**Kick-off: linear ball bushing for 10 mm shafts**

Builders of 3D printers and light handling machines want a smaller linear ball bushing, so that their carriages get lighter and narrower. We plan to make 200,000 a year. It is a low-cost volume product, but it must run smoothly.

**Fits**
- Shaft: 10 mm LM10 rod, g6 (-0.005/-0.014), at least 58 HRC, with a chamfered end.
- Housing: 17 mm H7 bore, compact series, 29 mm overall length. Nothing may stand beyond the ends.
- Held by two DIN 471 rings 17 x 1, in grooves that span 21.8 mm over their outer walls.

**Targets**
- Travel: at least 400 mm, limited only by the machine.
- Static load: 480 N radially, from any direction, within the ISO 14728-2 contact limit of 5,300 MPa.
- Life: 5,000 km at 50 N and 0.3 m/s.
- Play across the shaft: 0.02 mm at most.
- Force to start it moving, unloaded: 1.5 N at most.
- Mass: 22 g at most.
- Temperature: -10 to +70 °C.
- Filament crumbs and dust stay out, and grease stays in.
- Nothing falls out when the user withdraws the shaft.

Carriages run on two parallel shafts, so the bushing takes no torque about its shaft. Users fit it with simple hand tools and replace it whole when it is worn.

**Shop and suppliers**

We have the usual means of a bearing maker: presses, plastics and rubber moulding, turning, milling, broaching, heat treatment, grinding, honing, cold heading, sintering, wire forming and surface treatment. Suppliers deliver rolling elements, strip, tube, bar, castings and standard fasteners.

**Design reasoning**

**What the brief fixes**

The shaft and housing leave a ring 3.5 mm thick for everything. Static load sets the balls and travel sets the layout. The worst load direction is straight over one row of balls, because the neighbouring rows then help least.

**1. Balls that go round, for endless travel**

A captive ball cage moves half as far as the carriage. At 400 mm of travel it would need 200 mm of room, and the bushing is 29 mm long. The balls must therefore recirculate: loaded along the shaft, round a turn, back unloaded, and round again.

**2. Six circuits of 1.8 mm balls**

- Each loaded row is 18 mm long and holds ten balls. Free room in the circuit can leave nine for a moment, so I size for nine.
- With rows 60° apart and no play, the two neighbours add 2 × 0.5^2.5 = 0.35 of the top row's share. At 480 N the worst ball takes 480 / (9 × 1.35) = 39.5 N.
- Contact pressure on the shaft is (6FE*²/π³R²)^⅓. With E* = 114 GPa and R = 0.83 mm, that is about 5,250 MPa, just under the limit.
- At about 40 N a ball, five circuits carry only about 400 N and four carry 360 N.
- Balls of 1.5 mm carry about 29 N each. Eleven in a row give roughly 430 N, which also fails.
- Balls of 2.0 mm, with the same floor under the return row, push the return channel out to 15.2 mm. That leaves 0.5 mm of steel under the retaining-ring grooves instead of 0.7 mm.

**3. Return rows lifted off the shaft**

Loaded balls run at a radius of 5.9 mm. A return row at that radius would rub on the shaft, so I tilt each oval and put its return row at 6.425 mm. A returning ball then clears the shaft by about 0.4 mm, even when the cage has shifted by its play.

The rows lie 3.2 mm apart, joined by turns of 1.6 mm radius that rise 5° toward the ends. A circuit has room for 2 × 18.4/1.8 + 360/68.5 = 25.7 balls. I fit 25, so they never jam end to end.

**4. A sleeve that is raceway, roof and key in one**

A plain round bore at the land diameter of 13.6 mm would cut into the return balls, whose tops reach 14.65 mm across. The bore therefore has six lands, about 2.4 mm wide, with 14.8 mm channels between them.

- From one edge of each land, a low bevel and a smooth arc rise to the channel, so turning balls meet no step.
- The channel's other flank is steep and stops the cage from turning.
- Beyond each land, a 3 mm blend radius and an 8° ramp unload the balls before they turn.
- The lands end 0.7 mm inside the retaining-ring grooves, so the full 1.7 mm wall stands behind every loaded ball.

The material is bearing steel 100Cr6, hardened to 58 to 62 HRC, because the balls roll directly on it.

**5. A cage that guides but carries no radial load**

The cage is acetal. It slides well, and brass would weigh six times as much for the same shape.

- Its lobes have 0.05 mm of play a side in the channels. The balls have 0.075 mm a side in their tracks, so the cage rests on the sleeve and not on the balls.
- The bore is 10.2 mm at its narrowest, which keeps the cage off the shaft.
- Along each loaded row, a slot 1.25 to 1.34 mm wide lets the balls touch the shaft. Its lips overlap a ball by at least 0.23 mm a side and hold it when the shaft is out.
- Round the turn the slot narrows and lifts the ball onto a closed floor.

**6. Closing the ends within 2.35 mm**

A split spring ring in a groove inside each mouth stops the cage. It needs no thread and no crimping of hard steel.

Outside it sits a rubber lip seal. A plain metal shield would need a gap round the shaft, and dust would pass through it. The lip is 9.8 mm free, so it presses lightly on the shaft. It ends 0.4 mm below the rim. A steel washer in the seal's back centres it, and a rubber bead snaps into its own groove, so the seal needs no glue.

**Making 200,000 a year**

- **Sleeve:** turn from annealed tube in two chuckings, broach, tumble, harden, grind, then hone lands and ramps. The channels run straight through, and the 14.9 mm mouths let the broach pass.
- **Cage:** injection mould with two core pins and four slides. Four slides make a simpler tool than six, but some tracks then open 30° off the pull, so their walls flare 31°. The gate sits in a pocket 0.6 mm deep, so its stub cannot press on a seal.
- **End rings:** blank from hard strip, tumble and oil.
- **Seal washers:** pierce and blank, tumble, then phosphate so that rubber bonds.
- **Seals:** compression mould nitrile rubber onto the washers.
- **Bought:** 1.8 mm grade 10 chrome steel balls, 150 in each bushing and 30 million a year, sorted by size.

**Putting it together**

1. Wash the sleeve, gauge its lands and pick the ball size class to suit.
2. Line the lobes up with the channels and push the empty cage into the sleeve up to its last turns.
3. Count 25 balls into each track through these open turns, then push the cage home.
4. Close each end ring, push it past the seal's groove and let it spring out.
5. Push in both seals, lips outward, until they meet the end rings. The 0.2 mm of free room behind each seal lets its bead pass the shoulder and spring out.
6. Check bore and running on a master shaft, then grease the balls, oil the outside and bag.

**Check against the brief**

| Target | Verdict |
|---|---|
| Shaft, housing and rings | Met at nominal sizes: 17 mm by 29 mm, grooves 16.2 mm at the root and 21.8 mm over the outer walls. The outside still needs a tolerance that suits the H7 bore |
| Travel | Met: no stop inside |
| 480 N static | Missed at the greatest play of 0.014 mm, where the top row carries nearly everything: up to 480 / 9 = 53 N a ball, or about 5,800 MPa. Met only without play: about 5,250 MPa with nine balls, and rated 540 N with all ten |
| 5,000 km at 50 N | To be tested; an estimated 370 N dynamic rating gives 50 × (370/50)³, about 20,000 km, without preload. Missed by estimate at the tightest fit: a 9.991 mm bore presses a 9.995 mm shaft with about 4.5 N a ball. Under load the top row then carries some 63 N, which counts as 63 × 1.35 = 85 N and gives about 4,100 km. Unless bushings are matched to shafts, the smallest bore should rise to 9.995 mm, which removes this preload |
| Play of 0.02 mm | To be tested on every bushing; at most 0.014 mm if the balls' inscribed circle is held to 10 mm 0/-0.009 |
| 1.5 N to start | To be tested; estimate 1.0 N, mostly from the seals and without the tightest fit's preload |
| 22 g | Met: 19 g |
| -10 to +70 °C | To be tested, with seals and grease. At nominal sizes the clearances hold: from 20 to 70 °C the cage outgrows the sleeve by 0.12 mm in length, against 0.3 mm of play, and by 0.04 mm in radius, against 0.05 mm |
| Dust and grease | To be tested |
| Nothing falls out | Met by the slot's lips; to be confirmed by handling |
| Low cost | Not costed |

**Trade-offs and open points**

- Contact pressure has almost no reserve at the static target with nine balls, and play between balls and shaft takes it over the limit. The static target stays missed until the bushings can be sorted and marked by bore, so that users can match each one, and later its replacement, to their measured shaft. The model doesn't have this yet, and some things must be worked out first. The bores must reach down to the smallest shaft, 9.986 mm; the smallest bore is now 9.991 mm and leaves that shaft 0.005 mm of play. The match must be finer than 0.002 mm, because that much play already cuts the neighbours' share from 0.35 to about 0.29 and puts 480 / (9 × 1.29) = 41 N on the worst ball, or about 5,330 MPa. Users have only simple hand tools, so they need a way to measure a shaft that finely. The tightest match must then be tested for life and starting force. One tight fit for all g6 shafts would press the largest with about 15 N a ball, and life would drop to some 200 km.
- The sleeve is only 0.7 mm thick where a ring groove crosses a channel.
- Radial play between cage and sleeve is nearly used up at 70 °C. The 0.01 mm left must also take the moulding tolerance, so this is still open: either moulded cages prove that they hold it, or the cage gets more play, and the balls more in their tracks.
- The steel rim that a fitting tool may press on is 0.45 mm wide. Users need only a flat metal block wider than the sleeve, because the seal ends 0.4 mm below the rim. Any such block from the workshop will do, and the label on the bag, still to be written, must say so.

design.py (build123d, millimetres) builds the pieces and their assembly, and ends with product, the parts list, where each made piece names the folder of its shop programs.

FILE: design.py
"""Compact linear ball bushing, 10 x 17 x 29, with six ball circuits and two lip seals."""
from itertools import pairwise
from math import acos, asin, cos, degrees, hypot, radians, sin, tan

from build123d import *


SHAFT_D = 10  # LM10 rod, g6
BALL_D = 1.8  # ISO 3290 grade 10
ROW_BALLS = 10  # under each land

# Sleeve
OUTER_D, LENGTH = 17, 29  # compact series, for a 17 H7 housing bore
CHAMFER = 0.3
GROOVE_D, GROOVE_W = 16.2, 1.2  # for DIN 471 rings 17 x 1
GROOVE_SPAN = 21.8
MOUTH_D, MOUTH_L = 14.9, 0.6
LEAD_IN_D, LEAD_IN_L = 15.5, 0.5
SEAT_D, SEAT_W = 15.4, 0.5  # the end ring's groove
SEAL_SEAT_D, SEAL_SEAT_W = 15.5, 0.65  # the seal's groove
SEAT_SLOPE_L = 0.3  # lets the end ring slide on past the seal's groove
RECESS_L = 2.35
LAND_D, LAND_L = SHAFT_D + 2 * BALL_D, ROW_BALLS * BALL_D  # raceways
RAMP_ANGLE, CROWN_R = 8, 3  # ramp and blend unload the balls before they turn
CHANNEL_D, CHANNEL_FILLET = 14.8, 0.4  # over the return rows
ROOF_TOP, ROOF_R = 6.95, 15  # the arc from land to channel that roofs the turns
LAND_EDGE = 0.7  # from the loaded row to the bevel up to the roof
KEY_ANGLE, KEY_OFFSET = 25, 2.4  # the channel's steep flank, which keys the cage
SEAT_Z = LENGTH / 2 - RECESS_L
RAMP_Z = LAND_L / 2 + CROWN_R * tan(radians(RAMP_ANGLE / 2))
RAMP_D = LAND_D + 2 * (SEAT_Z - RAMP_Z) * tan(radians(RAMP_ANGLE))

# Ball circuits
CIRCUITS = 6
FIRST_ROW_ANGLE = 35
FRONT_BALLS, REAR_BALLS = 3, 2  # in the turns
BALL_PITCH = 1.81
TURN_R = 1.6
TURN_RISE = 5  # lifts the balls off the shaft
TURN_STEP = 2 * degrees(asin(BALL_D / 2 / TURN_R))
STRAIGHT = 18.4  # leaves about 0.7 of a ball of free room in each circuit
TRACK_W = BALL_D + 0.15
ROW_R, RETURN_R = (SHAFT_D + BALL_D) / 2, (CHANNEL_D - TRACK_W) / 2
RETURN_ANGLE = degrees(acos((ROW_R**2 + RETURN_R**2 - (2 * TURN_R)**2) / (2 * ROW_R * RETURN_R)))
LOADED_ROW, RETURN_ROW = Vector(ROW_R, 0), Vector(RETURN_R, 0).rotate(Axis.Z, RETURN_ANGLE)
# An oval's X runs along the shaft, its Y points to the loaded row and its Z away from the shaft.
OVAL = Plane((LOADED_ROW + RETURN_ROW) / 2, (0, 0, 1), (RETURN_ROW - LOADED_ROW).rotate(Axis.Z, -90)).location
TURN = Pos(X=STRAIGHT / 2) * Rot(Y=-TURN_RISE) * Rot(X=180)

# Cage
CAGE_PLAY = 0.05  # a side, to the sleeve: less than the balls have in their tracks
CAGE_END_PLAY = 0.1  # the rings give way 0.2 more in their grooves, room to grow at 80 C
BODY_L = 2 * SEAT_Z - CAGE_END_PLAY
NOSE_D, CAGE_L = 12.8, 25  # the ends reach through the rings and back the turns' walls
CAGE_BORE, CAGE_DRAFT = 10.2, 0.5  # narrowest in the middle
BORE_CHAMFER = 0.2  # leads the rod in
TRACK_DRAFT = 4  # of the walls at a turn's apex
TRACK_FLARE = 31
DIVIDER_H = 0.2  # the wall between the rows, above the loaded balls' middle
SLOT_DRAFT, SLOT_FLARE = 16, 26  # the slot's flanks meet the bore in blunt lips, 1.25 to 1.45 apart
SLOT_INSET, SLOT_DEPTH = 0.01, 1.2  # the flanks start just within the seat, and run through the bore
SCOOP_ANGLE, SCOOP_INSET = 150, 0.15  # the slot narrows round each turn and lifts the balls onto the floor
GATE_X, POCKET_W, POCKET_DEPTH = -1.5, 2, 0.6  # a pocket over a rib sinks the gate's stub clear of the seal

# Split end ring
RING_D = SEAT_D + 0.05  # free size: it presses outward in its groove
RING_BORE, RING_T = 13.8, 0.4
RING_GAP, RING_TIP_R = 3, 0.25
RING_TIP_ANGLE = 40  # slanted tips, for a pick to get behind

# Seal washer: it centres the seal in the sleeve and backs the bead
WASHER_D, WASHER_BORE, WASHER_T = MOUTH_D - 0.1, 13.2, 0.3

# Seal; heights are from its back
SEAL_D = SEAL_SEAT_D + 0.25  # the bead is squeezed, and fills 83% of its groove
BEAD_W, BEAD_ROOT_W = 0.2, 0.8
OVERTRAVEL = 0.2  # free room behind the seal, so that the bead springs out
SEAL_Z = SEAT_Z + RING_T + OVERTRAVEL
SEAL_H = LENGTH / 2 - MOUTH_L - SEAL_Z
FACE_D, FACE_H = 13.7, 0.9
LIP_BORE, BACK_BORE = SHAFT_D - 0.2, 10.5  # the lip wipes the rod
LIP_TIP_D, LIP_H = 10.9, 1.35
LIP_ROOT_D = 11.6
LIP_EDGE_R, LIP_CHAMFER = 0.15, 0.15


def bore_section(land_d=LAND_D, play=0):
    """Lands and the lobes between them; with play, the outline of the cage that they key."""
    with BuildSketch() as lobe:
        Circle(CHANNEL_D / 2 - play)
        with Locations((ROOF_TOP - ROOF_R, 0)):
            Circle(ROOF_R - play, mode=Mode.INTERSECT)
        split(bisect_by=Plane.ZX)
        split(bisect_by=Plane((LAND_D / 2, LAND_EDGE), z_dir=(-1, 1, 0)).offset(play))
        split(bisect_by=Plane.ZX.rotated((0, 0, KEY_ANGLE)).offset(KEY_OFFSET - play), keep=Keep.BOTTOM)
        fillet(lobe.vertices().sort_by(Axis.Y)[-1], CHANNEL_FILLET - play)
    with BuildSketch() as section:
        Circle(land_d / 2 - play)
        with PolarLocations(0, CIRCUITS):
            add(lobe.sketch)
    return section.sketch


def make_sleeve():
    end = LENGTH / 2
    with BuildPart() as sleeve:
        Cylinder(OUTER_D / 2, LENGTH)
        chamfer(sleeve.edges().filter_by(GeomType.CIRCLE), CHAMFER)
        with BuildSketch(Plane.XZ) as profile:
            # Land, ramp, recess and lead-in
            Polygon((0, 0), (LAND_D / 2, 0), (LAND_D / 2, RAMP_Z), (RAMP_D / 2, SEAT_Z), (MOUTH_D / 2, SEAT_Z),
                    (MOUTH_D / 2, end - LEAD_IN_L), (LEAD_IN_D / 2, end), (0, end), align=None)
            fillet(profile.vertices().sort_by_distance((LAND_D / 2, RAMP_Z))[0], CROWN_R)
            # Grooves for end ring, seal and retaining ring
            with Locations((0, SEAT_Z)):
                Rectangle(SEAT_D / 2, SEAT_W, align=Align.MIN)
            with Locations((0, end - MOUTH_L)):
                Polygon((MOUTH_D / 2, 0), (MOUTH_D / 2, -SEAL_SEAT_W - SEAT_SLOPE_L),
                        (SEAL_SEAT_D / 2, -SEAL_SEAT_W), (SEAL_SEAT_D / 2, 0), align=None)
            with Locations((GROOVE_D / 2, GROOVE_SPAN / 2)):
                Rectangle(OUTER_D - GROOVE_D, GROOVE_W, align=(Align.MIN, Align.MAX))
        one_end = revolve(axis=Axis.Z, mode=Mode.SUBTRACT)
        mirror(one_end, Plane.XY, mode=Mode.SUBTRACT)
        extrude(bore_section(SHAFT_D), end, both=True, mode=Mode.SUBTRACT)
    return sleeve.part


def across_turn(angle):
    """The plane across the track that far round a turn, with its origin on the balls' path and its X outward."""
    centre = OVAL * TURN * Rot(Z=angle) * Pos(Y=-TURN_R)
    return Plane(centre.position, (1, 0, 0), (0, sin(radians(angle)), cos(radians(angle))))


def track_section(angle, stock):
    """A round seat that cups the ball on both sides, and two walls above it; the inner keeps its flare round the turn, so that the slides draw."""
    radius, flare = TRACK_W / 2 - stock, hypot(TRACK_DRAFT, TRACK_FLARE * cos(radians(angle)))
    rim = Vector(0, radius).rotate(Axis.Z, flare / 2)
    wall = Vector(TRACK_W / 2, 0)
    inner = rim + wall.rotate(Axis.Z, TRACK_FLARE)
    outer = rim + wall.rotate(Axis.Z, flare) * 3
    with BuildSketch(across_turn(angle)) as section:
        with BuildLine():
            ThreePointArc(rim, (-radius, 0), (rim.X, -rim.Y))
            Polyline((rim.X, -rim.Y), (outer.X, -outer.Y), inner, rim)
        make_face()
    return section.sketch.face()


def slot_section(angle, stock):
    """The tapered opening from the seat to the bore; round the turn it leans toward the shaft."""
    plane = across_turn(angle)
    outward = Vector(plane.origin.X, plane.origin.Y / 2).normalized()
    taper = hypot(SLOT_DRAFT, SLOT_FLARE * cos(radians(angle)))
    corner = Vector(0, TRACK_W / 2 - stock - SLOT_INSET - SCOOP_INSET * (angle / SCOOP_ANGLE)**4).rotate(Axis.Z, taper)
    with BuildSketch(Plane(plane.origin, outward, plane.z_dir - outward * plane.z_dir.dot(outward))) as section:
        with Locations((corner.X, 0)):
            Trapezoid(2 * corner.Y, SLOT_DEPTH, 90 - taper, rotation=90, align=(Align.CENTER, Align.MIN))
    return section.sketch.face()


def ball_track(stock):
    """The room for one circuit: a round-bottomed oval, slotted through to the shaft on its loaded side."""
    seats = [track_section(angle, stock) for angle in range(0, 181, 10)]
    slots = [slot_section(angle, stock) for angle in range(0, SCOOP_ANGLE + 1, 10)]
    with BuildPart() as track:
        loft(seats)
        loft(slots)
        extrude(track.faces().filter_by(Plane.XY), STRAIGHT / 2, dir=(0, 0, -1))
        mirror(about=Plane.XY)
        with BuildSketch(Plane.YZ.offset(ROW_R + DIVIDER_H)):
            with Locations((TURN_R, 0)):
                SlotCenterToCenter(STRAIGHT, 2 * TURN_R, rotation=90)
        extrude(amount=BALL_D)
    return track.part


def cage_bore(stock):
    middle_r, end = CAGE_BORE / 2 - stock, CAGE_L / 2
    end_r = middle_r + end * tan(radians(CAGE_DRAFT))
    with BuildPart() as bore:
        with BuildSketch(Plane.XZ):
            Polygon((0, 0), (middle_r, 0), (end_r, end - BORE_CHAMFER), (end_r + BORE_CHAMFER, end), (0, end), align=None)
        revolve(axis=Axis.Z)
        mirror(about=Plane.XY)
    return bore.part


def gate_pocket():
    with BuildPart() as pocket:
        with Locations((GATE_X, 0, CAGE_L / 2)):
            Box(POCKET_W, CHANNEL_D / 2, POCKET_DEPTH, align=(Align.CENTER, Align.MIN, Align.MAX))
    return pocket.part


def make_cage(stock=0):
    """With stock, it is that much fuller on outside, bore and tracks."""
    with BuildPart() as cage:
        extrude(bore_section(play=CAGE_PLAY - stock), BODY_L / 2, both=True)
        Cylinder(NOSE_D / 2, CAGE_L)
        add(cage_bore(stock), mode=Mode.SUBTRACT)
        add(gate_pocket(), mode=Mode.SUBTRACT)
        with PolarLocations(0, CIRCUITS):
            add(ball_track(stock), mode=Mode.SUBTRACT)
    return cage.part


def make_ball():
    with BuildPart() as ball:
        Sphere(BALL_D / 2)
    return ball.part


def make_end_ring():
    with BuildPart() as ring:
        with BuildSketch() as outline:
            Circle(RING_D / 2)
            Circle(RING_BORE / 2, mode=Mode.SUBTRACT)
            slant = tan(radians(RING_TIP_ANGLE))
            with Locations((RING_BORE / 2 - RING_GAP / 2 / slant, 0)):
                Polygon((0, 0), (RING_D, -RING_D * slant), (RING_D, RING_D * slant), align=None, mode=Mode.SUBTRACT)
            fillet(outline.vertices(), RING_TIP_R)
        extrude(amount=RING_T)
    return ring.part


def make_seal_washer():
    with BuildPart() as washer:
        with BuildSketch():
            Circle(WASHER_D / 2)
            Circle(WASHER_BORE / 2, mode=Mode.SUBTRACT)
        extrude(amount=WASHER_T)
    return washer.part


def make_seal():
    with BuildPart() as seal:
        with BuildSketch(Plane.XZ) as section:
            Polygon((BACK_BORE / 2, 0), (WASHER_BORE / 2, 0), (WASHER_BORE / 2, WASHER_T), (WASHER_D / 2, WASHER_T),  # back and bond
                    (WASHER_D / 2, SEAL_H - BEAD_ROOT_W), (SEAL_D / 2, SEAL_H - BEAD_W),  # lead-in
                    (SEAL_D / 2, SEAL_H), (FACE_D / 2 + SEAL_H - FACE_H, SEAL_H),  # bead, snaps behind the mouth
                    (FACE_D / 2, FACE_H), (LIP_ROOT_D / 2, FACE_H),  # face
                    (LIP_TIP_D / 2, LIP_H), (LIP_BORE / 2 + LIP_CHAMFER, LIP_H), (LIP_BORE / 2, LIP_H - LIP_CHAMFER),  # lip
                    align=None)
            fillet(section.vertices().group_by(Axis.Y)[-1].sort_by(Axis.X)[-1], LIP_EDGE_R)
        revolve(axis=Axis.Z)
    return seal.part


LYING = Pos(0, 0, OUTER_D / 2) * Rot(Y=90) * Rot(Z=FIRST_ROW_ANGLE)
RING_PLACES = [LYING * Rot(X=flip) * Pos(Z=SEAT_Z) * Rot(Z=180) for flip in (0, 180)]
SEAL_PLACES = [LYING * Rot(X=flip) * Pos(Z=SEAL_Z) for flip in (0, 180)]
SPOKES = [LYING * spoke for spoke in PolarLocations(0, CIRCUITS)]
LAG = 1 / 8
ONE_BALL = (LAG - 0.5, LAG + 0.5)
ROW_SHIFT = -0.2  # the rows make room for the front turn's third ball


def circuit(number, oval):
    """Each row and turn in running order: its joint, which spans one ball of the endless travel, and its balls' places."""
    for row, turn, count, side in (("loaded row", "front turn", FRONT_BALLS, Rot()), ("return row", "rear turn", REAR_BALLS, Rot(Z=180))):
        line = oval * Pos(X=ROW_SHIFT) * side * Pos(-LAG * BALL_PITCH, TURN_R)
        centre = oval * side * TURN * Rot(Z=-LAG * TURN_STEP)
        yield ({"name": f"{row} {number}", "type": "slide", "at": line.position, "axis": line.x_axis.direction,
                "range": [end * BALL_PITCH for end in ONE_BALL]},
               [line * spot for spot in GridLocations(BALL_PITCH, 0, ROW_BALLS, 1)])
        yield ({"name": f"{turn} {number}", "type": "hinge", "at": centre.position, "axis": centre.z_axis.direction,
                "range": [end * TURN_STEP for end in ONE_BALL]},
               [centre * spot for spot in PolarLocations(TURN_R, count, (1 - count) * TURN_STEP / 2, count * TURN_STEP)])


if __name__ == "__main__":
    ball, end_ring, seal_washer, seal = make_ball(), make_end_ring(), make_seal_washer(), make_seal()
    runs = [run for number, spoke in enumerate(SPOKES, 1) for run in circuit(number, spoke * OVAL)]
    assembly = Compound(children=[
        LYING * make_sleeve(),  # Sleeve-1
        LYING * make_cage(),  # Cage-1
        *[place * ball for _, places in runs for place in places],  # Ball
        *[place * end_ring for place in RING_PLACES],  # End ring
        *[place * seal_washer for place in SEAL_PLACES],  # Seal washer
        *[place * seal for place in SEAL_PLACES],  # Seal
    ])

    per_circuit = 2 * ROW_BALLS + FRONT_BALLS + REAR_BALLS
    balls = [f"Ball-{n + 1}" for n in range(CIRCUITS * per_circuit)]
    next_ball = iter(balls)
    trains = {joint["name"]: [next(next_ball) for _ in places] for joint, places in runs}
    loaded_rows = [name for name in trains if name.startswith("loaded")]
    openings = [spoke.x_axis.direction for spoke in SPOKES]
    centres = [place.position for _, places in runs for place in places]
    deepest_first = sorted(range(len(balls)), key=lambda n: (n // per_circuit, centres[n].dot(openings[n // per_circuit])))
    ends = {1: [1, 0, 0], 2: [-1, 0, 0]}
    product = {
        "name": "Linear ball bushing 10 x 17 x 29",
        "yearly": 200000,
        "part_of": "3D printer carriage",
        "pieces": {
            "Sleeve": {"folder": "sleeve", "material": "bearing steel 100Cr6", "finish": "steel"},
            "Cage": {"folder": "cage", "material": "acetal (POM)", "finish": "black plastic"},
            "Ball": {"bought": f"BALL {BALL_D}"},
            "End ring": {"folder": "end_ring", "material": "spring steel", "finish": "steel", "flexible": True},
            "Seal washer": {"folder": "seal_washer", "material": "steel DC01", "finish": "blackened steel"},
            "Seal": {"folder": "seal", "material": "rubber NBR", "finish": "black rubber"},
        },
        "bodies": {"sleeve": ["Sleeve-1"], **trains},
        "joins": [join for n in ends for join in ([f"End ring-{n}", "Sleeve-1", "snap"],
                                                  [f"Seal-{n}", f"Seal washer-{n}", "overmould"],
                                                  [f"Seal-{n}", "Sleeve-1", "snap"])],
        "joints": [{**joint, "on": "sleeve", "moves": joint["name"]} for joint, _ in runs],
        "followers": [{"joint": ahead, "between": [trains[ahead][0], trains[behind][-1]], "pushed": True}
                      for behind, ahead in pairwise(trains) if ahead not in loaded_rows],
        "order": [
            {"group": "filled cage", "steps": [
                {"put": ["Cage-1"]},
                *[{"put": [balls[n]], "from": openings[n // per_circuit], "travel": 5} for n in deepest_first]]},
            *[{"group": f"seal {n}", "steps": [{"put": [f"Seal washer-{n}"]}, {"put": [f"Seal-{n}"], "from": way, "travel": 5}]}
              for n, way in ends.items()],
            {"put": ["Sleeve-1"]},
            {"put": ["@filled cage"], "from": ends[1], "travel": LENGTH},
            *[{"put": [f"End ring-{n}"], "from": way, "travel": 5} for n, way in ends.items()],
            *[{"put": [f"@seal {n}"], "from": way, "travel": 5} for n, way in ends.items()],
        ],
        "show": [{"move": dict.fromkeys(loaded_rows, pitches * BALL_PITCH), "seconds": seconds}
                 for pitches, seconds in ((ONE_BALL[1], 3), (0.25, 1.5), (ONE_BALL[1], 1.5))],
        "spec": {
            "size": [LENGTH, OUTER_D, OUTER_D],
            "grams": 19,
            # The balls' bore takes the LM10 rod; the compact outside does not fit the 19 mm LM10 seat.
            "mates": [["Ball-1", "linear bush LM10"], ["Sleeve-1", "compact bush 17 x 29"], ["Sleeve-1", "DIN 471 groove 17"]],
            # Static rating: straight over one row, each of its ten balls takes 40 N, at 5280 of the 5300 MPa of ISO 14728-2.
            # In use the load passes from the housing through the balls into the shaft
            "loads": [{"on": "Sleeve-1", "newtons": 540, "way": [0, 0, -1]}],
        },
    }
